**Kick-off: robotic arm test rigs for the therapy device**

The stroke-therapy group needs a stand-in for a patient's right arm, so that durability runs of their table-top device don't tie up volunteers. We will build a pair of robotic arm test rigs on carts, two pairs a year.

**Rig A** acts like an active patient. It reaches, takes a light handle, draws it in and lets go, in 15 s at most.

**Rig B** acts like a patient whose arm is moved for them. The arm's own joints are limp, and the rig leads it from outside. Its shoulder must travel at least 150 mm along the line of reach, and its forearm must swing at least 30° in the level plane.

Targets for both, unless stated:
- Adult arm, 700 to 950 mm from shoulder to fingertip
- Shoulder 1,300 mm above the floor on A and 1,100 mm on B, each within 50 mm, to suit the device's two tables
- Payload 0.2 kg at the wrist
- Up to 8 hours' running a day, indoors
- Shoulder and elbow motion logged
- Emergency stop that cuts every motor; the arm must not drop
- 230 V supply, with live parts out of reach
- Rolls through an 800 mm door
- No more than 90 kg for the pair
- Stands on a 10° tilt, as IEC 61010-1 asks
- Rig A carries a full-size keyboard (440 x 158 mm) at desk height, 650 to 800 mm

Parts and outside work should stay below €25,000 a pair. We are a small workshop for laboratory prototypes. There is no money for moulds or dies, and two technicians assemble everything with hand tools.

**Design reasoning**

## What the arms weigh on their drives

For rig A's forward lift, the worst pose is the arm held out level. With estimated masses for the shoulder gearbox, upper arm, forearm and hand, plus the payload, the forward lift needs 9.81 × (0.5 × 0.05 + 0.5 × 0.18 + 0.8 × 0.40 + 0.25 × 0.665 + 0.2 × 0.585) = 7.0 N m.

Rig B's limp arm is estimated at 3.1 kg, or 3.3 kg with payload.

## Carts and frames

1. **Two carts.** The device stands on two tables, and one shared cart, 380 + 600 = 980 mm long, would tie both arms to one place. Two carts can part, and both are narrow enough for the door. Rig A is a cabinet of 380 x 580 mm with its deck at 700 mm for the keyboard. Rig B is 600 x 520 mm with an upright frame.

2. **Slotted aluminium profile, 40 x 40 mm.** A welded steel frame would be heavier and would fix every height. Slots let the technicians set and shift brackets with a key.

3. **A heavy low deck on rig B.** Its limb and drums sit high. A 3 mm steel deck weighs 519 × 439 × 3 mm³ × 7.87 g/cm³ = 5.4 kg, against 1.8 kg in aluminium, and helps against tipping.

## An arm that moves itself and stays up

4. **Hobby servos with printed reducers.** The large servo stalls at 2.4 N m, so it cannot drive the shoulder directly. Four ready-made joint actuators at, say, €1,500 each would take a quarter of the budget. I rate the servos at 40 % of stall, 0.96 N m, for long runs.

5. **Worms for forward lift and twist.** These joints turn 150° and 120°. A 24:1 worm at an assumed efficiency of 0.35 gives 0.96 × 24 × 0.35 = 8.1 N m. Spur gears would waste less but need brakes. Below an efficiency of one half, the load cannot drive the worm backwards.

6. **Screws for sideways lift and elbow.** These need only 60° each, so a nut on a lever will do. A 12 mm lead gives 0.96 × 0.35 × 2π / 0.012 = 176 N. The lever never falls below 47 mm, so each joint has 8.3 N m. Sideways lift needs 9.81 × (0.72 sin 57° + 2.25 × 0.124 cos 57°) = 7.4 N m, plus the clavicle and the forward lift's own gearbox, which ride on it too; their share of the remaining 0.9 N m must be worked out before release. The elbow needs about 2.5 N m. A ball bearing takes the screw's pull, 440 N at stall, past the servo.

7. **Finger servos in the forearm.** A standard servo is 42 mm deep and the palm 34 mm thick. Five servos therefore pull nylon cords through the hollow wrist shaft. A long finger gets 0.4 × 0.75 × 4.8 / 9 = 0.16 N m, or 1.8 N at its tip. Whether that is enough stays open until the therapy group tells us the handle's pull. A sixth servo rolls the wrist through an aluminium gear that also carries the hand.

## Leading a limp arm

8. **Three guided points.** If only the shoulder and wrist were led, the elbow could swing about the line between them. Three linkages hold shoulder, elbow and wrist.

9. **Level links on upright axes.** Each linkage has a 280 mm inner link; the shoulder and wrist links add 220 mm. On level axes, the limb at full reach would ask 3.3 × 9.81 × 0.5 = 16 N m. Upright axes carry none of that and need no brakes.

10. **Both motors at the drum.** One 3 N m gear motor turns the inner link through 17:47 gears, for 7.8 N m after losses. The other sits on the link's axis and drives the knee by a 2:1 belt. On the knee itself, its 0.42 kg would hang 280 mm out.

11. **A sloping rod to the elbow.** Shoulder and wrist stay at fixed heights, so the elbow's height changes as it bends. The middle linkage ends in a pivoted 186 mm rod that follows it.

12. **Limb.** 12 mm steel rods run inside turned acetal bodies. A universal joint makes the shoulder, and pairs of flanged bearings the other free pivots.

## Power, stops and leads

13. Rig A's 12 V supply feeds a 6 V, 30 A converter; the ten servos take 4 × 2.4 + 6 × 1 = 15.6 A rated. Rig B's 24 V supply gives 16.7 A against 6 × 2.4 + 0.8 = 15.2 A at peak. On each rig the stop button drops a relay that cuts motor power.

14. Potentiometers read rig A's four large joints, and magnetic sensors rig B's six driven axes. Rig A's leads climb the column and hang in loops past the shoulder. Rig B's run behind the frame into each drum.

## Making

- **Frame:** profile sawn, then drilled and tapped M8 in a jig.
- **Sheet:** 8 mm ABS panels cut to outline, and metal decks, trays and plates laser-cut; the stop and rack brackets are also bent once. Deck brackets are sawn from angle, and rig B's ballast from flat steel, 40 x 25 mm; both are then drilled.
- **Arm, drums, links and covers:** sintered PA12. A mould for the drum would serve six drums a year. Bearing seats are bored and pin holes reamed afterwards.
- **Drum lids:** printed in PETG, with bored seats.
- **Pivot blocks:** milled 6061 aluminium, with bearing bores reamed through.
- **Metal shafts and gears:** turned; the gears are then hobbed.
- **Servo boards:** one FR4 layout, with larger fuses for the large servos.
- **Bought:** servos, gear motors, bearings, belts, controllers, supplies, castors, corner connectors and fasteners.

## Assembly and service

1. Stand the posts on their castors; add lower rails, trays, rig B's ballast and panels.
2. Close the frames; fit decks, column and drum posts.
3. Build hand, wrist and forearm; thread the cords; close the forearm cover.
4. Build the gearboxes and screw drives; join the arm and lower its shoulder between the two rails.
5. Bolt on the drums, lower in the links and close the lids. Motor covers come off from below, so the plugs stay reachable.
6. Fit the outer links and hang the limb.
7. Dress the leads, set zeros and try the stops.

## Check against the brief

- **Cycle, 15 s:** planned at 12 s. The worms' joints peak at 35° × π/2 / 4.8 s = 11.5°/s; to be tested under load.
- **Rig B's travel:** met; the planned path covers 190 mm and 38°.
- **Arm length:** met, about 785 mm (A, at its straightest) and 842 mm (B).
- **Shoulder heights:** met, 1,310 and 1,121 mm.
- **Payload 0.2 kg:** to be tested; both shoulder lifts have little margin.
- **8 hours a day:** to be tested. That is 8 × 3,600 / 12 = 2,400 cycles a day, so fatigue in the nylon teeth and the servos' life must be worked out first.
- **Logging:** met; rig B's limb position is worked out from its link angles.
- **Stop cuts every motor:** met. **Arm stays up:** to be tested; the worms lock only if their friction is as assumed, and the screws also rely on friction in their servos. Each large servo must therefore hold 0.96 × 0.35 = 0.34 N m with its power cut, which is all that a rated load asks of it through a worm or screw without friction. One that gives way must be exchanged for a stiffer one before release.
- **230 V, live parts covered:** met, by a mains cover and inlet boot on rig A and an inlet hood on rig B; earth bonds and insulation are to be tested.
- **Door:** met; with castors turned out, at most 712 mm (A) and 652 mm (B), arms parked within the cart's width.
- **Mass:** estimated at 82 kg for the parts, 1 kg for the leads and 4 kg for rig B's ballast, 87 kg in all; to be weighed. This leaves 90 − 87 = 3 kg for rig A's covers.
- **10° tilt:** to be tested on both rigs, each in its worst pose. Without ballast, I estimate rig B at 47 kg, with its centre of gravity 630 mm up and 120 mm ahead of the rear wheels when these turn inward. The tilt takes 630 × tan 10° = 111 mm and leaves 9 mm. At its rearmost, the limb hangs in line with the drums' axes, 316 mm behind its drawn pose. With the outer links it weighs 5 kg and takes 5 × 316 / 47 = 34 mm, 25 mm too much. A steel bar of 4.1 kg therefore lies on the front lower rail, 452 mm ahead of those wheels and 152 mm up. It adds 4.1 × (452 − 152 × tan 10°) = 1,743 kg mm, which leaves (1,743 − 47 × 25) / 51 = 11 mm. The other edges lie some 200 mm from the centre of gravity with the limb out, and the tilt takes at most 111 mm of that. Rig A has no such sum yet: with castors turned inward it stands on only 380 − 40 − 2 × 28 = 284 mm, so its centre of gravity must be worked out too.
- **Keyboard:** met, deck at 700 mm.
- **Cost:** not costed; the pair must be priced against €25,000 before we order, starting with the controllers and rig B's eight modules. Hobby servos, sintered nylon and sawn profile serve it.

Trade-offs, and what they leave open:
- The nylon worm wheels are the arm's weakest parts. I estimate 44 MPa in a tooth at a stall, against a strength of 48 MPa; this is to be tested. The controller must stop an axis that lags. The servo board must also cap the worms' servos at half their stall current, which leaves 44 / 2 = 22 MPa. A stalled servo then gets only about 6 / 2 = 3 V, so whether its electronics still obey is to be tested. The limiter's circuit is still to be worked out: a plain one sheds 3 V × 3 A = 9 W at a stall, and it must also cut off in time, since the outlet's fuse trips only from 5.2 A.
- A fingertip jammed against a stalled elbow sees up to 440 N × 72 / 516 = 61 N. That puts 61 × 223 / 9.5 = 1.4 kN on the front one of the thin wrist bearings, another reason for that stop. Makers allow a 6802 at most 1.3 kN at rest, so the elbow's servo needs the half-current cap too, which leaves 0.7 kN.
- Rig B's top link may let the limb sag by 8 to 14 mm, an estimate to be tested.
- Rig A's arm cannot hang straight over its cart: its fingertips would reach 1,310 − 785 = 525 mm, below the deck. Software must keep it out.
- Rig A's screws and elbow are open, so hands stay away while it runs. Covers must keep fingers out through the full 60°; their weight must be added to the shoulder lifts' loads.

The model that follows doesn't yet have the current limit and covers. Rig A can't be released without these two and servos that hold its arm up, nor either rig before its tilt test.

design.py (build123d, millimetres) builds the pieces and their assembly, and ends with product, the parts list, where each made piece names the folder of its shop programs. Its other words: bodies: what moves as one, the first standing still; joins: how the copies of a body hold; joints: a tree, each at 0 in the pose drawn; loops: pins that close a linkage; couples: gears, screws, belts and cables; cables: drawn only; order: each copy with the way it comes from, and how far; show: about six seconds of the product at work; yearly: how many are made in a year; spec: the ratings, loads, sizes and flows of such a product; drives: what moves each axis; tools: tool points with their payload. Part 1 of 6:

FILE: design.py
"""Two test rigs that stand in for a patient's right arm.

Rig A: a cabinet cart with a printed servo arm. Rig B: a low cart whose three level linkages guide a passive limb.
"""

import functools
import math
from bisect import bisect
from itertools import accumulate

from build123d import *


# ---- Slotted profile 40 x 40, slot 8, and its fittings
P = 40
HALF = P / 2
SLOT, LIP, SLOT_FLOOR = 8.3, 4.5, 7.75
SLOT_SIDE = [(SLOT / 2, HALF + 1), (SLOT / 2, HALF - LIP), (10, HALF - LIP), (10, 12.6), (5.2, SLOT_FLOOR)]
CORE, CORE_TAP, CASTOR_TAP = 6.8, 20, 17  # core hole for M8, and depths of its threads
CAPPED, CAP_PEG = "capped", (7, 10)  # an end cap's peg in the reamed core
KEY_HOLE = 6  # lets a key reach a frame screw
CASTOR_H, CASTOR_D, CASTOR_TRAIL = 100, 75, 28
PANEL_T, PANEL_IN = 8, 12  # panels fill the slots
DECK_T, TRAY_T, CAP_T = 4, 2, 4
LOW_DECK_T = 3
ANGLE, ANGLE_T, ANGLE_W, ANGLE_TAP = 25, 4, 20, 14  # deck brackets
ANGLE_HOLE = HALF - DECK_T
ANGLE_IN = 22  # from the end of a deck to its screws
GUSSET_T, GUSSET_W, GUSSET_HOLE = 4, 36, 24

# ---- Fits and holes
PLAY, ROCK_PLAY, PIN_PLAY = 0.4, 0.2, 0.1  # between printed faces that move, round pins in printed holes, and in reamed ones
PILOT = {2.2: 1.7, 2.9: 2.3, 3.5: 2.8, 4.2: 3.3}
CLEAR = {2.2: 2.3, 2.9: 3.2, 3: 3.4, 3.5: 3.9, 4: 4.5, 4.2: 4.6, 5: 5.5, 6: 6.6, 8: 8.4}
PITCH = {3: 0.5, 4: 0.7, 5: 0.8, 6: 1, 7: 0.75, 8: 1.25, 22: 1.5}
LEAD_IN = 0.4
WASHER, END_WASHER = (6.4, 18, 1.6), (5.3, 15, 1.2)  # ISO 7093 M6 and M5
STIFF = 0.08  # a plain pin is this tight in reamed nylon
DOWEL, DOWEL_LONG, DOWEL_SLIP = 3, 14, 0.02  # ISO 2338: tight in a housing, and a slip fit in its lid
INSERT_D, INSERT_LONG = 8, 10  # hole for a heat-set insert M6
BUTTON_HOLE = 22.3  # IEC 60947-5-1

# ---- Bearings: bore, outside, width. Printed seats come out small and are bored to H7; printed journals are turned
B688, B6801, B6802, B6805, B6807, B6809 = (8, 16, 5), (12, 21, 5), (15, 24, 5), (25, 37, 7), (35, 47, 7), (45, 58, 7)
BOND = 0.05  # play of a round seat that is glued

# ---- Hobby servos; z = 0 is the underside of the ears
BIG = dict(long=66, wide=30, ears=83, ear=4, pitch=(75, 17.8), hole=5.5, up=15, down=41, axis=16.5, boss=18, collar=2, spline=8, teeth=15, top=23, screw=4, stall=2.4)
STD = dict(long=40.4, wide=20, ears=54.5, ear=2.5, pitch=(49.5, 10), hole=4.4, up=10, down=26.7, axis=10.1, boss=13, collar=1.6, spline=5.9, teeth=25, top=15.4, screw=3, stall=1)
# Their round horns. The large one slides on its spline with a gap at the end, so that no thrust reaches the servo
BIG.update(horn=21, horn_hub=11.5, horn_t=3, horn_pcd=16, horn_screw=9.5, face=24.5, gap=0.5)
STD.update(horn=20, horn_hub=9, horn_t=2, horn_pcd=14, horn_screw=6.5, face=16.9, gap=0)
DUTY = 0.4  # the share of its stall torque that a servo is rated for
SLIDING, SPUR, CORD = 0.35, 0.9, 0.75  # efficiencies of greased nylon worms and screws, of spur gears, and of cords in their ducts

# ---- Rig A: cart
A_W, A_L, A_DECK, A_TOP = 380, 580, 700, 1384
A_CROSS = 590  # middle of the side's cross rail
COLUMN_Y = 300
SHOULDER_RAIL_X, SHOULDER_RAIL_Z = 142, 1126  # middle and foot of the short upright
RESET_AT = (227, 525)
INLET_AT = (440, 220)
GROMMET_AT, GROMMET_HOLE = (345, 620), 32
KEYBOARD, KEYBOARD_AT = (440, 158), (124, 287)
CONTROLLER, CONTROLLER_AT = (86, 132, 25), (12, 892)
STOP_Z, STOP_REACH, STOP_OUT = 768, 44, 32
STOP_W, STOP_T, STOP_LEG, STOP_HEEL, STOP_SCREWS = 56, 3, 56, 16, (-18, 18)
TRAY_A, TRAY_A_Y = (296, 496), A_L / 2  # it closes the cabinet's floor against fingers
VENT, VENT_PITCH = 10, 20  # air comes in through the tray and leaves at the top of the inlet's panel
TRAY_VENTS, PANEL_VENTS = (-60, -222), (90, 440)

# ---- Rig A: axes and pose
LIFT_Y, LIFT_Z = 264, 1322  # A1
ARM_X, ARM_Y, ARM_Z = 102, 140, 1310  # where A2 meets A3
ELBOW_X, ELBOW_Z = -36, -208  # A4, from the flange of A3
WRIST_X, WRIST_Z = 306, -9  # A5, from the elbow
FORWARD, TWIST, DROOP, ROLL = 21, 30, 32.5, 24

# ---- Rig A: worm gearbox of A2 and A3; z = 0 is its output face
BOX_R, BOX_H, BOX_LID, BOX_FLAT = 46, 33, 7, 38
WORM_MODULE, WHEEL_TEETH, WORM_D, WORM_LONG, WHEEL_W = 2, 24, 24, 40, 16
WORM_Y, WORM_Z = (WORM_MODULE * WHEEL_TEETH + WORM_D) / 2, 18
WORM_LASH = 0.3  # shared between worm and wheel
ROOT_ROUND = 0.38  # radius in the tooth roots of the worm wheel and the wrist pinion, in modules
BOX_SEATS = (2, 27)  # the wheel's bearings
WHEEL_FLOAT = 0.1
BOX_END, WORM_CAP, WORM_CAP_T, WORM_CAP_PITCH = 30, 29, 4, 22  # the worm's bearing is clamped behind this face
WORM_SEAT = BOX_END - B6801[2]
WORM_CAP_SCREWS = [(i * WORM_CAP_PITCH / 2, j * WORM_CAP_PITCH / 2) for i in (-1, 1) for j in (-1, 1)]
BOX_SCREWS = [(-30, 12), (30, 12), (-22, -30), (22, -30)]
FLANGE_SCREWS = [(x, y) for x in (-8, 8) for y in (-8, 8)]
FLANGE_OUT, FLANGE_SEAT = 1, 14
SQUARE, SQUARE_LONG = 12, 9  # the wheel drives the next link by this square
BOX_BACK = BOX_H + BOX_LID
BOX_EARS = -BOX_FLAT - 0.5 - BIG["up"]
HOOD_FOOT, HOOD_WALL = -30, 62
HOOD_FLUTES = [(7, -45.5), (24, -41), (37, -28), (43.5, -13)]
HOOD = [(HOOD_FOOT, -40, 46, -46, 72, 2.5), (-12, -40, 46, -45, 73, 2.6), (3, -37, 44, -38, 74, 2.7), (15, -29, 40, -18, 74, 2.8), (27, -19, 34, 8, 72, 2.8), (35, -8, 26, 28, 68, 2.6)]

# ---- Rig A: screw drives of A1 and A4
SCREW_D, SCREW_DEPTH, SCREW_LEAD, SCREW_STARTS, SCREW_LONG = 24, 2.2, 12, 3, 83
SCREW_FOOT, SCREW_COLLAR, THRUST_Z = 15.5, 28.4, 17.5  # the screw's collar, and the bearing that it pulls against
THRUST_D, THRUST_TOP, THRUST_SEAT, THRUST_WALL = 46, 27, 25, 3  # the cap round that bearing, and the seat of its screws
NUT, NUT_TRAVEL = (34, 44, 24), (39, 110)
CRADLE_W, CRADLE_PIN = 44, 30  # its pins lie this far under the servo's ears
PIN_D, PIN_FOOT, PIVOT_HOLE = 6, 15.6, 8 + PIN_PLAY
FORK_IN, FORK_OUT = CRADLE_W / 2 + PLAY, 29.6
MOUNT_W, MOUNT_T, MOUNT_FOOT, MOUNT_HEAD = SHOULDER_RAIL_X - HALF - P, 8, -120, 50
MOUNT_X = P + MOUNT_W / 2
MOUNT_SCREWS = (-70, 38)  # heights from A1
MOUNT_SLOTS, MOUNT_SLOT_Z = (-25, 25), (-69, -77)
LIFT_NUT, LIFT_CRADLE = (49, 25), (49, -103)  # pins, from A1
ELBOW_NUT, ELBOW_CRADLE = (5, -82), (29, 66)  # pins on the upper arm and on the forearm
LIFT_RANGE, ELBOW_RANGE = (-3, 57), (-42, 18)
LIFT_STOP_R, LIFT_STOP_LONG, FORK_W = 40, 18, 17  # stops
ELBOW_STOP_R, ELBOW_HEEL, HEEL_W, HEEL_T = 30, 195, 18, 20  # the elbow's heel bears the stalled drive at 17 MPa
ELBOW_LUG = (19, 33, 20)  # from and to along the heel that it stops, and its back

# ---- Rig A: upper arm
SIDE_IN, SIDE_T, BASE_T = 30, 5, 18
SIDE = [(-38, 0), (-49, -42), (-52, -120), (-51, ELBOW_Z), (-21, ELBOW_Z), (-17, -165), (48, -131), (54, -118), (52, -25), (46, 0)]
SIDE_WINDOWS = [[(-35, -28), (-7, -38), (-20, -61), (-39, -55)], [(-40, -71), (-6, -82), (-2, -108), (-36, -118)], [(45, -32), (27, -62), (45, -106)], [(19, -86), (33, -116), (9, -126), (8, -98)], [(2, -22), (32, -20), (15, -50)]]
BASE_SCREWS = [(-26, -9), (34, -9)]
SIDE_RIBS, RIB_W, RIB_H, SIDE_FLANGE_T, SIDE_EYE = [((-1, -2), (-1, -130)), ((-17, -158), (45, -126))], 4, (5, 2), 3, (43, -118)
SCREW_HOLLOW, SCREW_HOLLOW_DEEP = (-7, 2), 7.5  # the way of the screw's tip through the base
SPACER_SCREWS = [(-40, -132), (-40, -160)]
POT_MODULE, POT_TEETH = 1.5, 16
POT_LASH, POT_SHIFT = 0.05, 0.5  # a geared potentiometer is pushed into mesh in its wide holes before its nut is tightened
POT_REACH, POT_LEAN = POT_MODULE * POT_TEETH, 14

# ---- Rig A: forearm; x runs from the elbow, y to the palm's side, z to the thumb's
ROOT_X, COLLAR_X, COLLAR_Z, COLLAR_D, SHELL_WALL, SHELL_SPLIT = 23, 278, -2, 64, 2.2, 8
FOREARM = [(ROOT_X, -40, 40, -39, 50, 2.3), (58, -44, 44, -46, 54, 2.3), (88, -46, 46, -50, 53, 2.3), (114, -45, 45, -50, 51, 2.3), (141, -42, 42, -46, 46, 2.3),
           (168, -38, 38, -42, 41, 2.3), (195, -34, 34, -37, 35, 2.3), (222, -31, 31, -34, 31, 2.4), (250, -30, 30, -33, 29, 2.5), (COLLAR_X, -30, 30, -33, 29, 2.4)]
ROOT_WALL = 10
SEAM_X, SEAM_W, SEAM_DEEP = 112, 0.8, 0.4
ROOT_SCREWS = [(y, z) for y in (-9, 9) for z in (-24, 36)]
LOOM_HOLE = (-15, 26)
SHELL_LUGS = [(52, 49), (44, -39), (271, COLLAR_Z + 24), (271, COLLAR_Z - 24)]
LUG_SEAT = -14
BED_Y, BED_T, BED_STEP = 2, 7, 9
BED_SCREWS = [(62, 33), (62, -30), (158, 22), (158, -22)]
GUIDE_X = 158
DIGIT_SERVOS = {"thumb": (54, 12, 1, -1), "index": (111, 21.5, 0, -1), "middle": (131, 0, 0, 1), "ring": (111, -21.5, 0, -1), "little": (54, -12, 1, -1)}  # x, z, step, way
PULLEY_R, PULLEY_Z = 9, 19.5  # the cord's groove
EYELET, EYELET_Y, ARCH_T, ARCH_IN, ARCH_D = (6, 10, 4), 19, 6, 10.8, 54.6  # two ceramic eyelets lead the cords past the wrist's servo
FOREARM_BOARD = (197, -12)
WRIST_MODULE, WRIST_TEETH, WRIST_EARS, WRIST_SEATS = 1, (15, 19), 256, (290.5, 300)
WRIST_FACE, WRIST_LASH, WRIST_BORE = 12, 0.15, 7
WRIST_NOSE, WRIST_FLAT, WRIST_FLAT_FROM, WRIST_SCREW = 15, 6, 1, 8  # the shaft's end in the palm
WRIST_SERVO_Z = WRIST_Z + WRIST_MODULE * sum(WRIST_TEETH) / 2

# ---- Rig A: hand; x runs from the wrist
PALM = [(0.5, -17, 17, -17, 23, 2.4), (25, -17, 15, -25, 27, 2.8), (50, -17, 13, -34, 30, 3.2), (75, -15, 12, -45, 29, 3.6), (97, -13, 11, -54, 28, 4), (115, -10, 10, -54, 27, 4)]
PALM_FURROWS, FURROW_D = [((42, -18.8, 7), (112, -13, 6)), ((38, -18.8, -7), (98, -14.6, -13))], 6  # between the bones on the back of the hand
PALM_DIMPLES, DIMPLE_D = [(28, -15, 5), (96, -11, -2)], 4
FINGERS = {"index": (124, 16, -8, "Long"), "middle": (125, -4, -11, "Long"), "ring": (112, -25, -14, "Ring"), "little": (95, -43, -17, "Little")}  # knuckle x, z, splay, size
DIGITS = {"Long": (17.5, 17, (36, 24, 27)), "Ring": (16.5, 16.5, (31, 22, 24)), "Little": (15.5, 16, (26, 20, 21)), "Thumb": (19, 18, (27, 39)),
          "Dummy": (18, 17, (38, 24, 21)), "Dummy thumb": (18, 18, (28, 36))}  # width, thickness, lengths
CURL, THUMB_CURL, TAPER = (0, 14, 14), (0, 5), 0.8
CURL_MOST, FINGER_MOST, THUMB_MOST, THUMB_SWING, WING_SWING, CURL_SHARE = 84, 80, 50, 55, 10, 0.8
TONGUE_W, TONGUE_R, FINGER_PIN, CORD_Y, CORD_HOLE = 8, 3.6, 3, 4.8, 2
KNUCKLE_HEEL = (5, 6)  # ahead of a knuckle's pin and behind it
WING_AT, WING_ANGLE, WING_GAP = (52, -34), 40, (5, 8)
WINGS = {"little": (-30, 30.7, 19), "ring": (31.3, 57, 42)}  # from, to and lug along their pin
WING_LUG, PALM_PIN, PALM_PIN_LONG, WING_PIN_IN, THUMB_PIN, PALM_SCREW = 9, 4, 50, 8, 10, 11.8
STUB, CORD_MOUTH, KNOT_X = 13, 7.5, 12  # both ends of a cord's straight duct behind a knuckle, and its knot in a fingertip
THUMB_HINGE, THUMB_LUG, THUMB_KNUCKLE, THUMB_SPLAY, THUMB_ROLL = (4, 17), (36, 50), (62, 6, 49), 20, 30
THUMB_DUCT, THUMB_STROKE = (20, -5), 9  # the opening cord passes behind the thumb's hinge; the cord that its swing takes
THENAR = [(24, 26, 56, -3, 12, 2.4), (34, 31, 58, -3.5, 14, 2.4), (45, 40, 60, -3.5, 15.5, 2.4), (55, 47, 59, 0, 13, 2.2)]
DUCT_X, DUCT_Z = 32, {"thumb": 8, "index": 4, "middle": 0, "ring": -4, "little": -8}

# ---- Rig B: cart and frame
RIG_B_AT, RIG_B_TURN = (600, 480), -18  # where it stands beside rig A
B_W, B_L, B_DECK, B_TOP = 600, 520, 325, 1370
B_LOW, B_MID = 405, 875  # middles of the cross rails
B_POSTS = (60.5, 446)
TRAY_B, TRAY_B_X = (436, 250), 185
BALLAST_T, BALLAST_SINK, BALLAST_SCREWS = 25, 5, (-200, 200)  # a steel bar on the front lower rail; its screws' heads are let in
RACK, RACK_AT, RACK_PLATE = (260, 88, 88), (22, 1240), 3
RACK_SLOTS = [86 + 23 * k for k in range(8)]
RACK_SCREWS, RACK_SIDE_SCREWS = [(90, 44), (228, 44)], [(-40, 20), (-40, 40)]
RACK_FEET = [(x - RACK_AT[0], -13) for x in (HALF, B_POSTS[0])]
RACK_BRACKET, RACK_TAB = [(-12, -24), (52, -24), (78, 8), (243, 8), (243, 80), (-12, 80)], (8, 52, 58)
BACK_GROMMET = (312, 1300)
STATION_AT, STATION_FEET, STATION_BUTTONS = (-20, 1064), (-66, 66), [(-25, 16), (25, 16)]  # the stop station faces forward beside the left upright
STATION_PLATE, STATION_PLATE_X, STATION_LEAD_X = (150, 106), -17, -50
POST_PLATE, POST_PLATE_X = (116, 76), (HALF + B_POSTS[0]) / 2  # ties the upper post's foot to the upright and the middle rail

# ---- Rig B: drums; z = 0 is a drum's floor
DRUM_R, DRUM_BACK, DRUM_H, DRUM_WALL, DRUM_LID, BACK_WALL = 80, 62, 170, 4, 4, 11
DRUM_OFFSET = 33  # from its post's middle
DRUMS = {"top": (0, 1035), "middle": (0, 630), "low": (1, 492)}  # post, height
WINDOW, WINDOW_Z, WINDOW_MARGIN = (-85, 55), (105, 151), 16  # angles from straight ahead
FINGER_ROOM = 19  # degrees more to the wall's hard edges, which stay 25 clear of the link; a rubber lip fills the one in view
WINDOW_LIP, WINDOW_LIP_AT = (37, 45, 2), (72, 76.5, -4.5)  # angle, distance and shift of its outer face
GUARD_T, GUARD_FOOT, GUARD_SLOT = 2, 3, 5
SHUTTER_T, SHUTTER_END = 25, 82  # a strip of soft foam round the link's hub, to this angle
LID_DOWELS, LID_DOWEL_Z, LID_DOWEL_OUT, LID_RIB = [(-72, 29), (72, 29)], 160, 6, (67, 35)
BRIDGE_DOWELS, SENSOR_RISER = [(-49, 29), (49, -29)], (68, 44)
LID_SCREWS = [(-72, 0), (72, 0), (0, -72)]
BOSS_SCREWS = [(-17, 0), (17, 0)]
DRUM_GUSSETS, DRUM_SCREW_Z = (25, 146), 135
LOOM_PORT, LOOM_PORT_D = (40, 24), 18
BRIDGE_Z, BRIDGE_TOP = 76, 88
BRIDGE_SCREWS = [(x, y) for x in (-58, 58) for y in (-28, 28)]
SUMP, SUMP_H = (-24, 70, 28), 32
SUMP_RIBS, SUMP_VENTS, SUMP_VENT_Z = (-10, 24, 56), [(-2, 14), (33, 49)], -22
COVER_VENT, COVER_PAD, COVER_PAD_H = 3, (30, 18), 3  # slits in the covers' sides, and the two round steps under an axis
SUMP_SCREWS, SUMP_GRIP = [(24, -22), (24, 22)], 4  # driven from below, so that the cover comes off for the motors' plugs
DRUM_MODULE, DRUM_TEETH, DRUM_BACKLASH, GEAR_Z, GEAR_W = 1.5, (17, 47), 0.08, 91.5, 8
MOTOR_X = DRUM_MODULE * sum(DRUM_TEETH) / 2
MOTOR_D, MOTOR_LONG, MOTOR_BOSS, MOTOR_PCD, MOTOR_SHAFT, MOTOR_FLAT, MOTOR_PLATE = 36, 110.5, 22, 28, 8, 3, 4
GEAR_PCD, GEAR_NECK, GEAR_BORE, GEAR_FOOT, GEAR_SHOULDER, GEAR_TAP = 48, 58, 38, 79, 49, 10
PINION_HUB, PINION_LONG, PINION_SCREW = 18, 14, 10.7
SENSOR, LID_PORT = (20, 1.6), 16.5
BOSS_R, BOSS_H, BOSS_CAP, BOSS_FLUTES = 21, 11, (30, 1.5), 8

# ---- Rig B: links
INNER, OUTER = 280, 220
LINK_Z, LINK_TOP, LINK_LID, LINK_WALL = 108, 148, 5, 3
HUB_R, LINK_W, KNEE_W, KNEE_BACK, KNEE_Z = 48, (34, 44), 54, 70, 100
HUB_BLEND = 30  # from the hub into the tube, inside the drum
LINK_SCREWS = [(x, side * y) for x, y in ((-31, 31), (31, 31), (INNER - 58, 22.5), (INNER + 22, 22)) for side in (-1, 1)]
KNEE_SCREWS = [(INNER - 55, 0), (INNER + 21, 0)]
KNEE_COVER_H, KNEE_VENTS, KNEE_VENT_Z = 14, [(-46, -28), (-20, -2)], 93
HUB_DOWEL = (44, 17)  # at the tube's root, where it hands the roof's pull on to the hub's lid
LINK_DOWELS, LINK_DOWEL_OUT = [(x, side * y) for x, y in (HUB_DOWEL, (INNER + 13, 22.5)) for side in (-1, 1)], 4.8
LINK_PORTS = (52, INNER - 38)  # for the knee sensor's lead
OUTER_POCKETS = [(30, 74), (78, 122), (126, 170)]
BELT_PITCH, BELT_TEETH, BELT_W, BELT_Z, PULLEY_FOOT = 3, (20, 40), 15, 120.5, 113
BELT_BACK, PULLEY_H = 1.2, BELT_W + 9
IDLER_D, IDLER_AT, IDLER_SLOT, IDLER_FOOT, IDLER_H, IDLER_NUT = 16, (30, 13.5), (9.5, 18), 119, 18, 115.8  # takes up 1.8 of the belt's length
SLIDING_NUT = (12, 3)  # with the idler's foot it clamps 900 N at 15 MPa, and holds 360 N against the belt's 100
LINK_ROOF = (50, INNER - KNEE_BACK)  # between its two lids the link is a closed tube
OUTER_Z, OUTER_W, OUTER_H, LOW_RISE = 150, 42, 40, 18
SHAFT_FOOT, SHAFT_TOP, SHAFT_FLAT, SHAFT_COLLAR = 95, 178, 5, 15
SHAFT_HOLE, SHAFT_SOCKET, MAGNET_SEAT = 12.05, 34, (6.1, 3)
KNEE_PIN, KNEE_PIN_Z = 4, 14  # across shaft and outer link

# ---- Rig B: limb
LIMB_X, LIMB_Y, LIMB_LEAN = 294, 102, 3
UPPER_ARM, LOWER_ARM, ROD_D = 344, 295, 12
JOINT_D, JOINT_HALF, JOINT_BORE, JOINT_PIN = 16, 29, 14, 22  # universal joint DIN 808
HUB_D, HUB_H, HUB_PCD, HUB_SEAT, HUB_EDGE = 48, 33, 34, 12, 2
UPPER_BODY, UPPER_BODY_TOP, UPPER_BODY_LONG = (83, 75, 65), 35, 129
FORE_BODY, FORE_BODY_AT, FORE_BODY_LONG = (65, 45), 58, 186
BODY_BORE, BODY_SCREW = ROD_D + 0.1, 30  # the screw's distance from a body's small end
FLANGE_T, SHIM_T, END_FLOAT = 1.1, 0.5, 0.3  # flanged bearing F688
GAP = FLANGE_T + SHIM_T + END_FLOAT
LIMB_Z = DRUMS["top"][1] + OUTER_Z - HUB_H - GAP - JOINT_HALF
CHEEK, THICK_CHEEK, WRIST_BLOCK_H = 17, 27, 47  # members that hold two bearings
BRACKET_IN, BRACKET_OUT, BRACKET_REACH, BLOCK_W = CHEEK / 2 + GAP, 34.5, 45, 28
YOKE_DROP, YOKE_BASE = 72, 15
ELBOW_BLOCK_W, ELBOW_BLOCK_UP = 32, 50
HAND_BLOCK_REACH, HAND_BLOCK_W, HAND_SCREWS = 46, 34, (-9.5, 9.5)
WRIST_BLOCK, WRIST_BLOCK_SCREWS = (-30, 16, 20), (-13.5, 13.5)
WRIST_BLOCK_GRIP = 24
INSIDE_R = 6.5  # left by the cutter
HEAD_PIVOT, HEAD_H = (20, 15), 30
PIVOT_TAP, GUIDE_TAP, STUD_TAP, HAND_TAP = 12.5, 10.5, 17, 10  # depths of blind threads
ROCKER_REACH, GUIDE_ROD, GUIDE_ROD_D, GUIDE_SLOPE = 26, 186, 14, 31
DUMMY_PALM = [(HAND_BLOCK_REACH, -15, 15, -28, 20, 3.5), (65, -16, 16, -38, 27, 4), (90, -15, 14, -46, 29, 4.5), (110, -11, 11, -48, 29.5, 5)]
DUMMY_KNUCKLES, DUMMY_CURL, DUMMY_AXLE = [(120, 20 - 19.5 * k) for k in range(4)], (48, 76, 60), 75
DUMMY_THUMB, DUMMY_THUMB_HEADING, DUMMY_THUMB_CURL = (74, 10, 39.5), 55, (20, 55)
DUMMY_THENAR = [(12, 47, 94, -14, 13, 2.8), (26, 51, 85, -13.5, 11, 2.6), (39, 56, 77, -11.5, 8, 2.3), (49.5, 63, 72, -5, 4, 2.2)]

# ---- Electrics
BOARD, BOARD_T, BOARD_R, STANDOFF = (62, 40), 1.6, 2, 12
SERVO_HEADERS, SIGNAL_HEADER, BOARD_TERMINAL = [(10, 6 * k - 15) for k in range(6)], (23, 0), (-25, 0)
HEADER_PITCH = 2.54
BOARD_HOLES = [(x, y) for x in (-27, 27) for y in (-16, 16)]
SUPPLY_HOLES = [(x, y) for x in (-75, 75) for y in (-25, 25)]
UNIT_HOLES = {"Safety relay": 84, "Converter": 84, "Computer": 130, "Network socket": 50, "Fuse block": 84}  # pitch of two screw feet
UNIT_HEIGHTS = {"Safety relay": 60, "Converter": 32, "Computer": 48, "Network socket": 24, "Fuse block": 36, "Servo board": STANDOFF + BOARD_T}
TRAY_A_UNITS = {"Supply": (-10, 125), "Safety relay": (-70, 25), "Converter": (60, 20), "Computer": (45, -110), "Servo board": (-85, -50), "Fuse block": (-10, 212), "Mains cover": (102, 167)}
TRAY_B_UNITS = {"Supply": (-95, -20), "Safety relay": (110, 85), "Inlet hood": (44, 22), "Network socket": (20, 95), "Fuse block": (140, -85)}
EARTH_A, EARTH_B = (122, 90), (62, -62)
TAG_T, TAG_LONG = 0.8, 16
FRAME_EARTH_A, FRAME_EARTH_B = 190, 300  # up rig A's front mullion, and along rig B's rear rail
INLET_HOOD, INLET_WALL, HOOD_FEET = (112, 60, 66), 8, [(0, -38), (0, 38)]
HOOD_PORT_Z, HOOD_PORT = 14, 9  # for the two earth wires
MAINS_COVER, MAINS_FEET, MAINS_LEAD, MAINS_LEAD_Z = (64, 58, 60), [(0, 37), (38, 0)], 7, 46
BOOT, BOOT_DEEP, BOOT_WALL = (25.2, 45.2), 46, 2  # its free inside, which the inlet stretches by 5 %
SUPPLY, SUPPLY_STEP = (215, 115, 30), (90, 16)  # its terminals stand on the step
HOLDER, HOLDER_LOOP = (26, 24), (14, 26)  # the room in a cable holder, and how far its loop lies from its screw
A_HOLDERS, B_HOLDERS = (860, 1010), [(HALF, 520), (HALF, 800), (HALF, 1150), (B_POSTS[0], 820), (B_POSTS[0], 1120), (B_POSTS[1], 590), (B_POSTS[1], 810)]
INLET_CUT, INLET_SCREWS, INLET_DEEP = (27.5, 47.5), (-20, 20), 24


# ======== Features that the pieces share

ADD, CUT, KEEP = Mode.ADD, Mode.SUBTRACT, Mode.INTERSECT
X, Y, Z = Vector(1, 0, 0), Vector(0, 1, 0), Vector(0, 0, 1)
ON_FLOOR = (Align.CENTER, Align.CENTER, Align.MIN)
SIDEWAYS = Plane.XZ  # its normal is -y
UPRIGHT = Plane(origin=(0, 0, 0), x_dir=Z, z_dir=Y)  # for bodies that are sculpted along z


def sin(degrees):
    return math.sin(math.radians(degrees))


def cos(degrees):
    return math.cos(math.radians(degrees))


def circle_of(diameter, count, start=45):
    return [(diameter / 2 * cos(start + 360 * k / count), diameter / 2 * sin(start + 360 * k / count)) for k in range(count)]


def frame(origin, z=Z, x=None):
    """A place with its z axis, and its x axis where that matters."""
    return Location(Plane(origin=origin, x_dir=x, z_dir=z))


def block(x0, x1, y0, y1, z0, z1, mode=ADD, r=0, at=Location()):
    """A box between two corners, with upright edges of radius r."""
    with BuildSketch(Plane(at).offset(min(z0, z1)), mode=Mode.PRIVATE) as plan:
        with Locations(((x0 + x1) / 2, (y0 + y1) / 2)):
            RectangleRounded(abs(x1 - x0), abs(y1 - y0), r) if r else Rectangle(abs(x1 - x0), abs(y1 - y0))
    extrude(plan.sketch, abs(z1 - z0), dir=Plane(at).z_dir, mode=mode)


def boss(starts, axis, d, length, mode=ADD, at=Location()):
    """Cylinders from one or several points along an axis."""
    with Locations(*[at * frame(p, axis) for p in (starts if isinstance(starts, list) else [starts])]):
        Cylinder(d / 2, length, align=ON_FLOOR, mode=mode)


def bore(starts, axis, d, length, at=Location()):
    boss(starts, axis, d, length, CUT, at)


def lead_in(start, axis, d):
    """A chamfer at the mouth of a bore."""
    with Locations(frame(start, axis)):
        Cone(d / 2 + LEAD_IN, d / 2 - LEAD_IN, 2 * LEAD_IN, align=ON_FLOOR, mode=CUT)


def tapped(starts, axis, d, depth):
    """Blind threads, with the core hole three pitches deeper."""
    bore(starts, axis, d, depth)
    bore(starts, axis, round(d - PITCH[d] + 0.01, 1), depth + 3 * PITCH[d])


def prism(points, low, high, plane=Plane.XY, mode=ADD, r=0):
    """A polygon on a plane, extruded between two heights, with corners of radius r."""
    with BuildSketch(plane.offset(low), mode=Mode.PRIVATE) as outline:
        Polygon(*points, align=None)
        if r:
            fillet(outline.vertices(), r)
    extrude(outline.sketch, high - low, dir=plane.z_dir, mode=mode)


def bar(a, b, width, low, high, plane=Plane.XY, mode=ADD):
    """A round-ended bar from a to b on a plane."""
    with BuildSketch(plane.offset(low), mode=Mode.PRIVATE) as outline:
        SlotCenterPoint(((a[0] + b[0]) / 2, (a[1] + b[1]) / 2), b, width)
    extrude(outline.sketch, high - low, dir=plane.z_dir, mode=mode)


def turned(points, mode=ADD):
    """A profile of (radius, z) revolved about z."""
    with BuildSketch(Plane.XZ, mode=Mode.PRIVATE) as half:
        Polygon(*points, align=None)
    revolve(half.sketch.faces(), Axis.Z, mode=mode)


def journal(size, end, shoulder):
    """The outline of a seat for a bearing's bore, from its chamfered end to its shoulder."""
    r = size[0] / 2
    return [(r - 0.5, end), (r, end + math.copysign(0.5, shoulder - end)), (r, shoulder)]


def at_z(points, z):
    return [(x, y, z) for x, y in points]


def at_y(points, y):
    return [(x, y, z) for x, z in points]


def gear_face(module, teeth, backlash, turn=0, rounded=False):
    """An involute wheel of 20 degrees, with a tooth at the angle turn."""
    pitch = module * teeth / 2
    base, root, tip = pitch * cos(20), pitch - 1.25 * module, pitch + module
    involute = lambda r: math.degrees(math.tan(a := math.acos(min(base / r, 1))) - a)
    half = lambda r: 90 / teeth - math.degrees(backlash / 2 / pitch) + involute(pitch) - involute(r)
    spot = lambda r, a: Vector(r * cos(a), r * sin(a))
    radii = [max(base, root) + (tip - max(base, root)) * f for f in (0, 0.2, 0.55, 1)]
    edges = []
    for k in range(teeth):
        a, b = turn + 360 * k / teeth, turn + 360 * (k + 1) / teeth
        for side in (-1, 1):
            edges.append(Edge.make_spline([spot(r, a + side * half(r)) for r in radii]))
            if root < base:
                edges.append(Edge.make_line(spot(root, a + side * half(root)), spot(base, a + side * half(root))))
        edges.append(Edge.make_three_point_arc(spot(tip, a - half(tip)), spot(tip, a), spot(tip, a + half(tip))))
        edges.append(Edge.make_three_point_arc(spot(root, a + half(root)), spot(root, (a + b) / 2), spot(root, b - half(root))))
    face = Face(Wire(edges))
    return face.fillet_2d(ROOT_ROUND * module, face.vertices().group_by(lambda corner: round(Vector(corner).length, 3))[0]) if rounded else face


def servo_holes(servo, z=0):
    middle = servo["axis"] - servo["long"] / 2
    return [(middle + i * servo["pitch"][0] / 2, j * servo["pitch"][1] / 2, z) for i in (-1, 1) for j in (-1, 1)]


def spline_star(servo, grow=0):
    """The outline of a servo's output spline."""
    count = 2 * servo["teeth"]
    return [((r := servo["spline"] / 2 * (1 - 0.1 * (k % 2)) + grow) * cos(360 * k / count), r * sin(360 * k / count)) for k in range(count)]


def horn_holes(servo, z):
    return at_z(circle_of(servo["horn_pcd"], 4), z)


def horn_pilots(servo):
    """For the four screws that come up through a servo's horn."""
    bore(horn_holes(servo, servo["face"]), Z, PILOT[2.2], servo["horn_screw"] - servo["horn_t"] + 0.7)


def servo_pocket(servo, side, lead, deep, at=Location()):
    """Room for a servo's case under its ears, with a notch at each end through which its lead drops."""
    near, far = servo["axis"] + 0.25, servo["axis"] - servo["long"] - 0.25
    block(far, near, -side, side, -deep, 0, CUT, at=at)
    block(far - lead, near + lead, -0.75 * lead, 0.75 * lead, -deep, 0, CUT, at=at)


def dowel_seats(points, top, out):
    """For dowels that stand out of a face by so much."""
    bore(at_z(points, top), -Z, DOWEL - STIFF, DOWEL_LONG - out + 2)


def pot_seat(at, wall, shift=0):
    """Holes for a 16 mm potentiometer's bush, tab and nut, in a wall that starts at its face."""
    bore((0, 0, 0), Z, 7.3 + shift, 2, at)
    bore((7.8, 0, 0), Z, 3, 2, at)
    bore((0, 0, 2), Z, 15, wall - 2, at)


def d_hole(d, flat, low, high):
    """A hole for a shaft with a flat toward +y."""
    with BuildSketch(Plane.XY.offset(low), mode=Mode.PRIVATE) as outline:
        Circle(d / 2)
        with Locations((0, flat + d / 2)):
            Rectangle(d, d, mode=CUT)
    extrude(outline.sketch, high - low, dir=Z, mode=CUT)


def section(x, y0, y1, z0, z1, n):
    """The outline across x of a sculpted body; n: 2 an ellipse, 6 nearly square."""
    y, half, mid, edges = (y0 + y1) / 2, (y1 - y0) / 2, (z0 + z1) / 2, []
    for high in (z1 - mid, z0 - mid):
        turns = [k * math.pi / 200 for k in range(201)]
        fine = [(y + half * math.copysign(abs(math.cos(t)) ** (2 / n), math.cos(t)), mid + high * abs(math.sin(t)) ** (2 / n) * (0 < k < 200)) for k, t in enumerate(turns)]
        run = [0, *accumulate(math.dist(a, b) for a, b in zip(fine, fine[1:]))]
        spots = [(bisect(run, s := run[-1] * k / 12) - 1, s) for k in range(1, 12)]
        between = [[u + (v - u) * (s - run[i]) / (run[i + 1] - run[i]) for u, v in zip(fine[i], fine[i + 1])] for i, s in spots]
        ways = [Vector(0, 0, way * math.copysign(run[-1] / 12, high)) for way in (1, -1)]
        edges.append(Edge.make_spline([Vector(x, *p) for p in (fine[0], *between, fine[-1])], ways, parameters=list(range(13)), scale=False))
    return Wire(edges)


def even(rows, count=12):
    """Rows at even steps, on curves through the given ones that never overshoot them."""
    steps = [b[0] - a[0] for a, b in zip(rows, rows[1:])]
    rates = [[(v - u) / h for u, v in zip(a, b)] for a, b, h in zip(rows, rows[1:], steps)]
    slopes = [rates[0], *([2 * p * q / (p + q) if p * q > 0 else 0 for p, q in zip(a, b)] for a, b in zip(rates, rates[1:])), rates[-1]]
    out = []
    for i in range(count):
        s, k = i * sum(steps) / (count - 1), 0
        while k < len(steps) - 1 and s > steps[k]:
            s, k = s - steps[k], k + 1
        t, h = s / steps[k], steps[k]
        out.append([(1 + 2 * t) * (1 - t) ** 2 * a + t * (1 - t) ** 2 * h * p + t * t * (3 - 2 * t) * b + t * t * (t - 1) * h * q for a, b, p, q in zip(rows[k], rows[k + 1], slopes[k], slopes[k + 1])])
    return out


def sculpted(rows, wall=0, span=None, at=Plane.XY):
    """A smooth solid along x through rows (x, y0, y1, z0, z1, n). With a wall: the room inside it, over a span of x."""
    rows = even(rows)
    near = [(rows[max(k - 1, 0)], rows[min(k + 1, len(rows) - 1)]) for k in range(len(rows))]
    rows = [(r[0], *(r[i] + wall * math.hypot(1, (b[i] - a[i]) / (b[0] - a[0])) * (1 if i % 2 else -1) for i in range(1, 5)), r[5]) for r, (a, b) in zip(rows, near)]
    solid = Solid.make_loft([section(*r) for r in rows])
    if span:
        solid = (solid & Solid.make_box(span[1] - span[0], 400, 400, Plane((span[0], -200, -200)))).solid()
    return solid.transform_shape(at.reverse_transform)


# ======== Standard parts and bought units

def socket(across, top, depth):
    prism(circle_of(across / cos(30), 6, 0), top - depth, top, mode=CUT)


def shank(d, length):
    return [(0, -length), (0.42 * d, -length), (d / 2, 0.08 * d - length)]


def cap_screw(d, length):
    head, key = {3: (5.5, 2.5), 4: (7, 3), 5: (8.5, 4), 6: (10, 5), 8: (13, 6)}[d]
    with BuildPart() as screw:
        turned([*shank(d, length), (d / 2, 0), (head / 2, 0), (head / 2, d), (0, d)])
        socket(key, d, d / 2)
    return screw.part


def button_screw(d, length):
    head, key = {4: (7.6, 2.5), 6: (10.5, 4), 8: (14, 5)}[d]
    with BuildPart() as screw:
        turned([*shank(d, length), (d / 2, 0), (head / 2, 0), (head / 2, 0.1 * d), (0.42 * head, 0.35 * d), (0.26 * head, 0.55 * d), (0, 0.55 * d)])
        socket(key, 0.55 * d, 0.35 * d)
    return screw.part


def tapping_screw(d, length):
    with BuildPart() as screw:
        turned([(0, -length), (0.1 * d, -length), (d / 2, 0.8 * d - length), (d / 2, 0), (0.95 * d, 0), (0.95 * d, 0.48 * d), (0.62 * d, 0.83 * d), (0, 0.83 * d)])
        for x, y in ((0.45 * d, 0.1 * d), (0.1 * d, 0.45 * d)):
            block(-x, x, -y, y, 0.4 * d, d, CUT)
    return screw.part


def set_screw(d, length):
    with BuildPart() as screw:
        turned([*shank(d, length), (d / 2, 0), (0, 0)])
        socket(d / 2, 0, d / 2)
    return screw.part


def shoulder_screw(length):
    """ISO 7379, shoulder 8, thread M6."""
    with BuildPart() as screw:
        turned([*shank(6, length + 11), (3, -length), (3.99, -length), (3.99, 0), (6.5, 0), (6.5, 5.5), (0, 5.5)])
        socket(4, 5.5, 3)
    return screw.part


def hexagon(d, across, height, collar=0):
    with BuildPart() as nut:
        prism(circle_of(across / cos(30), 6, 0), 0, height)
        if collar:
            boss((0, 0, height), Z, across - 1, collar)
        bore((0, 0, 0), Z, d, height + collar)
    return nut.part


def ring(inside, outside, height, axis=Z):
    with BuildPart() as washer:
        boss((0, 0, 0), axis, outside, height)
        if inside:
            bore((0, 0, 0), axis, inside, height)
    return washer.part


def pin(d, length):
    # Dowel pins are plain. A grooved pin has ridges on the half that lies in its fixed member; they are left out
    with BuildPart() as dowel:
        Cylinder(d / 2, length, align=ON_FLOOR)
        chamfer(dowel.edges().filter_by(GeomType.CIRCLE), 0.1 * d)
    return dowel.part


def raceway(size, gap=0):
    """The inner ring's outside with its groove; with a gap, the shields and balls that run round it."""
    d, outside, width = size
    r, half = (d + 0.32 * (outside - d)) / 2 + gap, width / 5 - gap / 2
    return [(r, width / 2 + half), (r - 0.6, width / 2 + half), (r - 0.6, width / 2 - half), (r, width / 2 - half)]


def inner_ring(size):
    d, _, width = size
    groove = raceway(size)
    with BuildPart() as race:
        turned([(d / 2, 0), (d / 2, width), (groove[0][0], width), *groove, (groove[0][0], 0)])
    return race.part


def outer_ring(size, flange=0):
    d, outside, width = size
    balls, land, r = raceway(size, 0.04), (outside - 0.3 * (outside - d)) / 2, outside / 2
    with BuildPart() as race:
        turned([(balls[0][0], 0.3), (land, 0.3), (land, 0), (r, 0), (r, width), (land, width), (land, width - 0.3), (balls[0][0], width - 0.3), *balls])
        if flange:
            turned([(r, width - flange), (r + 1, width - flange), (r + 1, width), (r, width)])
    return race.part


def make_hammer_nut():
    with BuildPart() as nut:
        prism([(-9.5, 0), (-9.5, -2.5), (-7, -5), (7, -5), (9.5, -2.5), (9.5, 0)], -3.9, 3.9, Plane.YZ)
        boss((0, 0, -5), Z, 19, 5, KEEP)
        boss((0, 0, 0), Z, 7.6, 2.2)
        bore((0, 0, -5), Z, 6, 8)
    return nut.part


def make_gusset():
    """Its legs run along x and z from the corner."""
    with BuildPart() as gusset:
        prism([(0, 0), (P, 0), (P, GUSSET_T), (GUSSET_T, P), (0, P)], -GUSSET_W / 2, GUSSET_W / 2, SIDEWAYS)
        block(GUSSET_T, P, 3 - GUSSET_W / 2, GUSSET_W / 2 - 3, GUSSET_T, P, CUT)
        bar((HALF, 0), (GUSSET_HOLE, 0), CLEAR[6], 0, GUSSET_T, mode=CUT)
        bore((0, 0, GUSSET_HOLE), X, CLEAR[6], GUSSET_T)
    return gusset.part


def make_corner_connector():
    """Three walls round the inner corner of three quarter-round profiles, and a peg for the cap."""
    with BuildPart() as connector:
        Sphere(P - 2.1, rotation=(0, 0, 180))
        block(0, P, 0, P, 0, P, KEEP)
        block(4, P, 4, P, 4, P, CUT)
        boss((3, 3, 3), X + Y + Z, 6, 17)
        for axis in (X, Y, Z):
            bore(tuple((X + Y + Z - axis) * HALF), axis, CLEAR[8], 4)
    return connector.part


def make_corner_cap():
    with BuildPart() as cap:
        Sphere(P, rotation=(0, 0, 180))
        Sphere(P - 2, rotation=(0, 0, 180), mode=CUT)
        block(0, P, 0, P, 0, P, KEEP)
        boss((8.5, 8.5, 8.5), X + Y + Z, 10, 24)
        bore((8.5, 8.5, 8.5), X + Y + Z, 6, 10)  # its crush ribs are left out
    return cap.part


def make_end_cap():
    with BuildPart() as cap:
        block(-HALF, HALF, -HALF, HALF, 0, CAP_T, r=4)
        chamfer(cap.edges().group_by(Axis.Z)[-1], 1)
        boss((0, 0, 0), -Z, CAP_PEG[0] + 0.08, CAP_PEG[1] - 1)
    return cap.part


def make_castor_head():
    with BuildPart() as head:
        turned([(0, 15), (3.2, 15), (4, 14), (4, 0), (17, 0), (21, -4), (21, -10), (6, -10), (6, -12.4), (8.5, -12.4), (8.5, -14.4), (0, -14.4)])
    return head.part


def make_castor_fork():
    axle = CASTOR_D / 2 - CASTOR_H
    with BuildPart() as fork:
        boss((0, 0, -12.2), Z, 44, 2)
        for y in (-18, 16):
            prism([(-14, -11), (CASTOR_TRAIL - 10, axle - 9), (CASTOR_TRAIL + 11, axle - 9), (CASTOR_TRAIL + 20, -20), (14, -11)], y, y + 2, SIDEWAYS)
        prism([(15, -10.4), (52, -19), (62, -30), (84, -27), (84, -31), (61, -34), (51, -22), (15, -12.2)], -17, 17, SIDEWAYS)  # brake pedal
        boss((CASTOR_TRAIL, -18, axle), Y, 6, 36)
        boss([(CASTOR_TRAIL, y, axle) for y in (-22, 18)], Y, 11, 4)
        bore((0, 0, -13), Z, 12.2, 4)
    return fork.part


def make_castor_wheel():
    r = CASTOR_D / 2
    half = [(3.1, 15.8), (8, 15.8), (8, 6), (r - 10, 6), (r - 10, 12), (r - 4, 12), (r, 8)]
    with BuildPart() as wheel:
        turned(half + [(x, -z) for x, z in half[::-1]])
    return wheel.part


def servo_case(servo):
    near, far, side, ear = servo["axis"], servo["axis"] - servo["long"], servo["wide"] / 2, (servo["ears"] - servo["long"]) / 2
    with BuildPart() as case:
        block(far, near, -side, side, -servo["down"], servo["up"], r=1.5)
        block(far - ear, near + ear, -side, side, 0, servo["ear"], r=2)
        bore(servo_holes(servo), Z, servo["hole"], servo["ear"])
        boss((0, 0, servo["up"]), Z, servo["boss"], servo["collar"])
        bore((0, 0, servo["up"] + servo["collar"]), -Z, servo["spline"] + 0.1, 6)
    return case.part


def servo_output(servo):
    top = servo["up"] + servo["collar"]
    with BuildPart() as output:
        boss((0, 0, top), -Z, servo["spline"], 6)
        prism(spline_star(servo, -0.01), top, servo["top"])
        bore((0, 0, servo["top"]), -Z, servo["screw"], 7)
    return output.part


def servo_horn(servo):
    foot, disc = servo["up"] + servo["collar"] + 0.5, servo["face"] - servo["horn_t"]
    with BuildPart() as horn:
        boss((0, 0, foot), Z, servo["horn_hub"], disc - foot)
        boss((0, 0, disc), Z, servo["horn"], servo["horn_t"])
        prism(spline_star(servo, 0.01), foot, servo["top"] + servo["gap"], mode=CUT)
        bore((0, 0, foot), Z, CLEAR[servo["screw"]], servo["face"] - foot)
        bore(horn_holes(servo, disc), Z, CLEAR[2.2], servo["horn_t"])
    return horn.part


def make_eyelet():
    with BuildPart() as eyelet:
        add(ring(*EYELET))
        fillet(eyelet.edges().filter_by(GeomType.CIRCLE).group_by(SortBy.RADIUS)[0], 1.5)
    return eyelet.part


def make_pot_body():
    with BuildPart() as body:
        boss((0, 0, 0), -Z, 16.5, 8.5)
        block(-7, 7, -12.5, 0, -3.3, -1.9)
        for x in (-5, 0, 5):
            block(x - 1.1, x + 1.1, -17.5, 0, -3.8, -3.3)
        boss((0, 0, 0), Z, 7, 7)
        block(7.2, 8.1, -1.2, 1.2, -0.5, 1.5)
        bore((0, 0, -1.5), Z, 6.1, 9)
    return body.part


def make_pot_shaft():
    with BuildPart() as shaft:
        boss((0, 0, -1.4), Z, 6, 21.4)
        block(-3, 3, 1.5, 3, 10, 20, CUT)
    return shaft.part


def make_gear_motor():
    with BuildPart() as motor:
        r = MOTOR_D / 2
        turned([(0, 2.5), (MOTOR_BOSS / 2, 2.5), (MOTOR_BOSS / 2, 0), (r, 0), (r, -39.5), (r - 0.3, -39.5), (r - 0.3, -96.5), (r - 2, -96.5), (r - 2, -MOTOR_LONG), (0, -MOTOR_LONG)])
        bore(at_z(circle_of(MOTOR_PCD, 4), 0), -Z, 3, 7)
        bore((0, 0, 2.5), -Z, MOTOR_SHAFT + 0.1, 10.5)
        block(-5, 5, -4, 17, -MOTOR_LONG, 7 - MOTOR_LONG, CUT)  # keyed six-way socket
    return motor.part


def make_gear_motor_shaft():
    with BuildPart() as shaft:
        boss((0, 0, -8), Z, MOTOR_SHAFT, 28)
        chamfer(shaft.edges().sort_by(Axis.Z)[-1], 0.5)
        block(-4, 4, MOTOR_FLAT, 4, 5, 20, CUT)
    return shaft.part


def belt_radius(teeth):
    """Over the tips of an HTD 3M pulley."""
    return teeth * BELT_PITCH / math.tau - 0.38


def belt_pulley(teeth, hole, hub):
    r = belt_radius(teeth)
    with BuildPart() as pulley:
        turned([(hole / 2, 0), (hub / 2, 0), (hub / 2, 6), (r + 2, 6), (r + 2, 7), (r, 7), (r, PULLEY_H - 1), (r + 2, PULLEY_H - 1), (r + 2, PULLEY_H), (hole / 2, PULLEY_H)])
        bore(at_z(circle_of(2 * r - 0.5, teeth), 7), Z, 1.8, BELT_W + 1)
        bore((0, 0, 3), Y, 4, hub / 2)
    return pulley.part


def make_belt():
    """Round both pulleys, and past the idler that presses on its back; its teeth are left out"""
    centres = [Vector(0, 0), Vector(INNER, 0), Vector(*IDLER_AT)]
    with BuildPart() as belt:
        for grow, mode in ((BELT_BACK, ADD), (0, CUT)):
            radii = [*(belt_radius(teeth) + grow for teeth in BELT_TEETH), grow - BELT_BACK - IDLER_D / 2]
            runs = []
            for a, b in ((0, 1), (1, 2), (2, 0)):
                span = centres[b] - centres[a]
                out = span.normalized().rotate(Axis.Z, -math.degrees(math.acos((radii[a] - radii[b]) / span.length)))
                runs.append([centres[k] + out * radii[k] for k in (a, b)])
            crowns = [-X, X, (centres[2] * 2 - runs[1][1] - runs[2][0]).normalized()]
            with BuildSketch():
                with BuildLine():
                    for k, run in enumerate(runs):
                        ThreePointArc(runs[k - 1][1], centres[k] + crowns[k] * radii[k], run[0])
                        Line(*run)
                make_face()
            extrude(amount=BELT_W, dir=Z, mode=mode)
    return belt.part


def make_idler_sleeve():
    with BuildPart() as sleeve:
        turned([(2.05, 0), (6, 0), (6, 0.9), (4, 0.9), (4, IDLER_H - 0.9), (5, IDLER_H - 0.9), (5, IDLER_H), (2.05, IDLER_H)])
    return sleeve.part


def make_idler_roller():
    with BuildPart() as roller:
        turned([(4.04, 1), (IDLER_D / 2, 1), (IDLER_D / 2, IDLER_H - 1), (4.04, IDLER_H - 1)])
    return roller.part


def make_angle_sensor():
    side, thick = SENSOR
    with BuildPart() as sensor:
        Box(side, side, thick, align=ON_FLOOR)
        block(-2.5, 2.5, -2, 2, thick, thick + 1.5)
    return sensor.part


def make_joint_fork():
    """Half a universal joint; the cross lies at the origin."""
    with BuildPart() as fork:
        boss((0, 0, -4), Z, JOINT_D, JOINT_HALF + 4)
        block(-8, 8, -4.6, 4.6, -4, 9.5, CUT)
        for side in (-1, 1):
            prism([(side * 1.5, -4), (side * 3, -2), (side * 3, 6), (side * 8, 12), (side * 8, -4)], -8, 8, SIDEWAYS, CUT)
        bore((0, -8, 0), Y, 4.06, 16)
        bore((0, 0, JOINT_HALF), -Z, 8, JOINT_BORE)
        bore((-8, 0, JOINT_PIN), X, 3, 16)
    return fork.part


def make_joint_cross():
    with BuildPart() as cross:
        Box(9, 9, 6)
        boss((0, -7.5, 0), Y, 4, 15)
        boss((-7.5, 0, 0), X, 4, 15)
    return cross.part

def make_keyboard():
    """x runs along the rows, y away from the typist."""
    long, deep = KEYBOARD
    pitch, slope = 18.5, 4
    rows = [[1.25] * 3 + [6.25] + [1.25] * 4 + [-0.3, 1, 1, 1, -0.3, 2, 1, 1], [2.25] + [1] * 10 + [2.75, -1.3, 1, -1.3] + [1] * 4, [1.75] + [1] * 11 + [2.25, -3.6] + [1] * 4,
            [1.5] + [1] * 12 + [1.5, -0.3, 1, 1, 1, -0.3] + [1] * 4, [1] * 13 + [2, -0.3, 1, 1, 1, -0.3] + [1] * 4, [1, -1] + [1, 1, 1, 1, -0.5] * 2 + [1] * 4 + [-0.3, 1, 1, 1]]  # widths; gaps are negative
    top = Plane(Pos(0, 0, 15) * Rot(slope, 0, 0))
    with BuildPart() as keyboard:
        block(-long / 2, long / 2, -deep / 2, deep / 2, 0, 25, r=12)
        split(bisect_by=top, keep=Keep.BOTTOM)
        with BuildSketch(top):
            for k, row in enumerate(rows):
                for width, end in zip(row, accumulate(map(abs, row))):
                    if width > 0:
                        with Locations(((end - width / 2 - 11.3) * pitch, (k - 2.9 + 0.4 * (k == 5)) * pitch)):
                            Rectangle(width * pitch - 3, pitch - 3)
        extrude(amount=4)
    return keyboard.part


def supply():
    with BuildPart() as case:
        Box(*SUPPLY, align=ON_FLOOR)
        block(SUPPLY_STEP[0], SUPPLY[0], -56, 56, SUPPLY_STEP[1], SUPPLY[2], CUT)
        boss([(99, 9.5 * k, 16) for k in range(-4, 5)], Z, 6, 2)  # terminals
        with Locations((25, 0, 30)):
            with GridLocations(8, 1, 8, 1):
                Box(4, 56, 2, mode=CUT)  # fan grille
        bore(at_z(SUPPLY_HOLES, 0), Z, 4, 5)
    return case.part


def footed_unit(name, wide):
    """A closed unit with two screw feet."""
    pitch, high = UNIT_HOLES[name], UNIT_HEIGHTS[name]
    with BuildPart() as unit:
        block(6 - pitch / 2, pitch / 2 - 6, -wide / 2, wide / 2, 0, high, r=3)
        block(-6 - pitch / 2, pitch / 2 + 6, -10, 10, 0, 3, r=3)
        bore([(-pitch / 2, 0, 0), (pitch / 2, 0, 0)], Z, CLEAR[4], 3)
    return unit.part


def ring_tag(d):
    with BuildPart() as tag:
        add(ring(d + 0.3, 2 * d, TAG_T))
        block(d - 1, 10, -2, 2, 0, TAG_T)
        block(TAG_LONG / 2, TAG_LONG, -2.5, 2.5, 0, 4.5)
    return tag.part


def make_cable_holder():
    """x runs along the slot."""
    side, top = HOLDER[0] / 2, GUSSET_T + HOLDER[1]
    with BuildPart() as holder:
        prism([(-side - 2, 0), (side + 2, 0), (side + 2, top + 2), (-side - 2, top + 2)], *HOLDER_LOOP, Plane.YZ, r=3)
        prism([(-side, GUSSET_T), (side, GUSSET_T), (side, top), (-side, top)], *HOLDER_LOOP, Plane.YZ, CUT, 1)
        bar((0, 0), (HOLDER_LOOP[0], 0), 16, 0, GUSSET_T)
        bore((0, 0, 0), Z, CLEAR[6], GUSSET_T)
    return holder.part


def make_inlet():
    with BuildPart() as inlet:
        block(-15.5, 15.5, -25.7, 25.7, 0, 3, r=2)
        bar((INLET_SCREWS[0], 0), (INLET_SCREWS[1], 0), 10, 0, 3)
        block(-13.5, 13.5, -23.5, 23.5, -INLET_DEEP, 0, r=2)
        block(-12, 12, -21.5, -5.5, -14, 3, CUT, r=2)
        block(-10, 10, 7, 21, 3, 6)  # rocker
        bore([(x, 0, 0) for x in INLET_SCREWS], Z, 3.4, 3)
    return inlet.part


def make_inlet_boot():
    """Stretched over the inlet's body behind the panel, and tight round the mains lead."""
    x, y = BOOT[0] / 2, BOOT[1] / 2
    with BuildPart() as boot:
        block(-x - BOOT_WALL, x + BOOT_WALL, -y - BOOT_WALL, y + BOOT_WALL, -BOOT_DEEP, -PANEL_T, r=1 + BOOT_WALL)
        block(-x, x, -y, y, BOOT_WALL - BOOT_DEEP, -PANEL_T, CUT, r=1)
        bore((0, 0, -BOOT_DEEP), Z, MAINS_LEAD, BOOT_WALL)
    return boot.part


def make_stop_body():
    with BuildPart() as body:
        block(-32, 48, -27, 27, 0, 18, r=6)
        chamfer(body.edges().group_by(Axis.Z)[-1], 3)
        boss((0, 0, 0), -Z, 22, 14)
        turned([(0, 2), (8, 2), (8, 4), (6, 4), (6, 18), (0, 18)], CUT)
        bore((0, 0, -14), Z, 10, 8)
    return body.part


def make_stop_contacts():
    with BuildPart() as contacts:
        block(-8, 8, -7, 7, -34, -14, r=1)
        boss((0, 0, -14), Z, 10, 7)
    return contacts.part


def make_stop_head():
    with BuildPart() as head:
        turned([(0, 2), (8, 2), (8, 4), (6, 4), (6, 23), (20, 23), (20, 30), (15, 35), (0, 37)])
    return head.part


def make_reset_button():
    with BuildPart() as button:
        turned([(0, -30), (8, -30), (8, -16), (11, -16), (11, 0), (14.5, 0), (13.5, 3), (10, 3), (10, 1.5), (0, 1.5)])
    return button.part


def make_stop_station():
    with BuildPart() as station:
        block(-55, 55, -18, 50, 0, 50, r=6)
        block(-75, 75, -10, 10, 0, GUSSET_T, r=3)
        bore([(x, 0, 0) for x in STATION_FEET], Z, CLEAR[4], GUSSET_T)
        boss(at_z(STATION_BUTTONS, 50), Z, 24, 12)
    return station.part


def make_station_head():
    with BuildPart() as head:
        boss((*STATION_BUTTONS[0], 62), Z, 40, 14)
        fillet(head.edges().sort_by(Axis.Z)[-1], 6)
    return head.part


def make_grommet():
    with BuildPart() as grommet:
        r = GROMMET_HOLE / 2
        turned([(r - 2, -1.5), (r + 3, -1.5), (r + 3, 0), (r, 0), (r, PANEL_T), (r + 3, PANEL_T), (r + 3, PANEL_T + 1.5), (r - 2, PANEL_T + 1.5)])
    return grommet.part


def make_arm_controller():
    wide, high, deep = CONTROLLER
    x = HALF - CONTROLLER_AT[0]
    with BuildPart() as case:
        block(-wide / 2, wide / 2, -high / 2, high / 2, 0, deep, r=6)
        chamfer(case.edges().group_by(Axis.Z)[-1], 2)
        block(-24, 24, -42, 46, deep - 2, deep, CUT, r=4)
        block(-10, 10, -28, -8, deep - 2, deep - 0.5)
        bar((x, -high / 2 - 8), (x, high / 2 + 8), 16, 0, GUSSET_T)
        bore([(x, side * (high / 2 + 8), 0) for side in (-1, 1)], Z, CLEAR[6], GUSSET_T)
    return case.part


def make_rack():
    """The controller's chassis; its back lies on y = 0."""
    long, deep, high = RACK
    with BuildPart() as rack:
        block(0, long, 22 - deep, 0, 0, high)
        chamfer(rack.edges().filter_by(Axis.Z).group_by(Axis.Y)[-1], 3)
        block(0, RACK_SLOTS[0] - 13, -deep, 0, 0, high)
        block(RACK_SLOTS[0] - 11.5, RACK_SLOTS[-1] + 11.5, -deep, -50, 2, high - 2, CUT)
        block(RACK_SLOTS[0] - 11.5, RACK_SLOTS[-1] + 11.5, -62, -57, 1.3, high - 1.3, CUT)  # the modules' latches catch here
        for z in (22, 52):
            block(14, 30, -deep, 12 - deep, z, z + 14, CUT)  # network sockets
        block(50, 62, -deep - 10, -deep, 8, 30)  # supply plug
        bore(at_y(RACK_SCREWS, 0), -Y, 4, 9)
        bore([(long, y, z) for y, z in RACK_SIDE_SCREWS], -X, 4, 8)
    return rack.part


def rack_module(plug):
    with BuildPart() as module:
        block(-11.45, 11.45, -92, -50, 2, RACK[2] - 2)
        for z, out in ((2, -1), (RACK[2] - 2, 1)):
            prism([(-61.9, z), (-61.9, z + 0.6 * out), (-58, z)], -5, 5, Plane.YZ)  # spring latch
            block(-12, 12, -82, -50, z - out, z - 2.2 * out, CUT)
        block(-7, 7, -92 - plug, -92, 48, 80, r=2)  # D-sub plug
        block(-6, 6, -104, -92, 10, 36)  # screw terminals
        bore([(0, -104, z) for z in (14, 20, 26, 32)], Y, 3.5, 4)
    return module.part
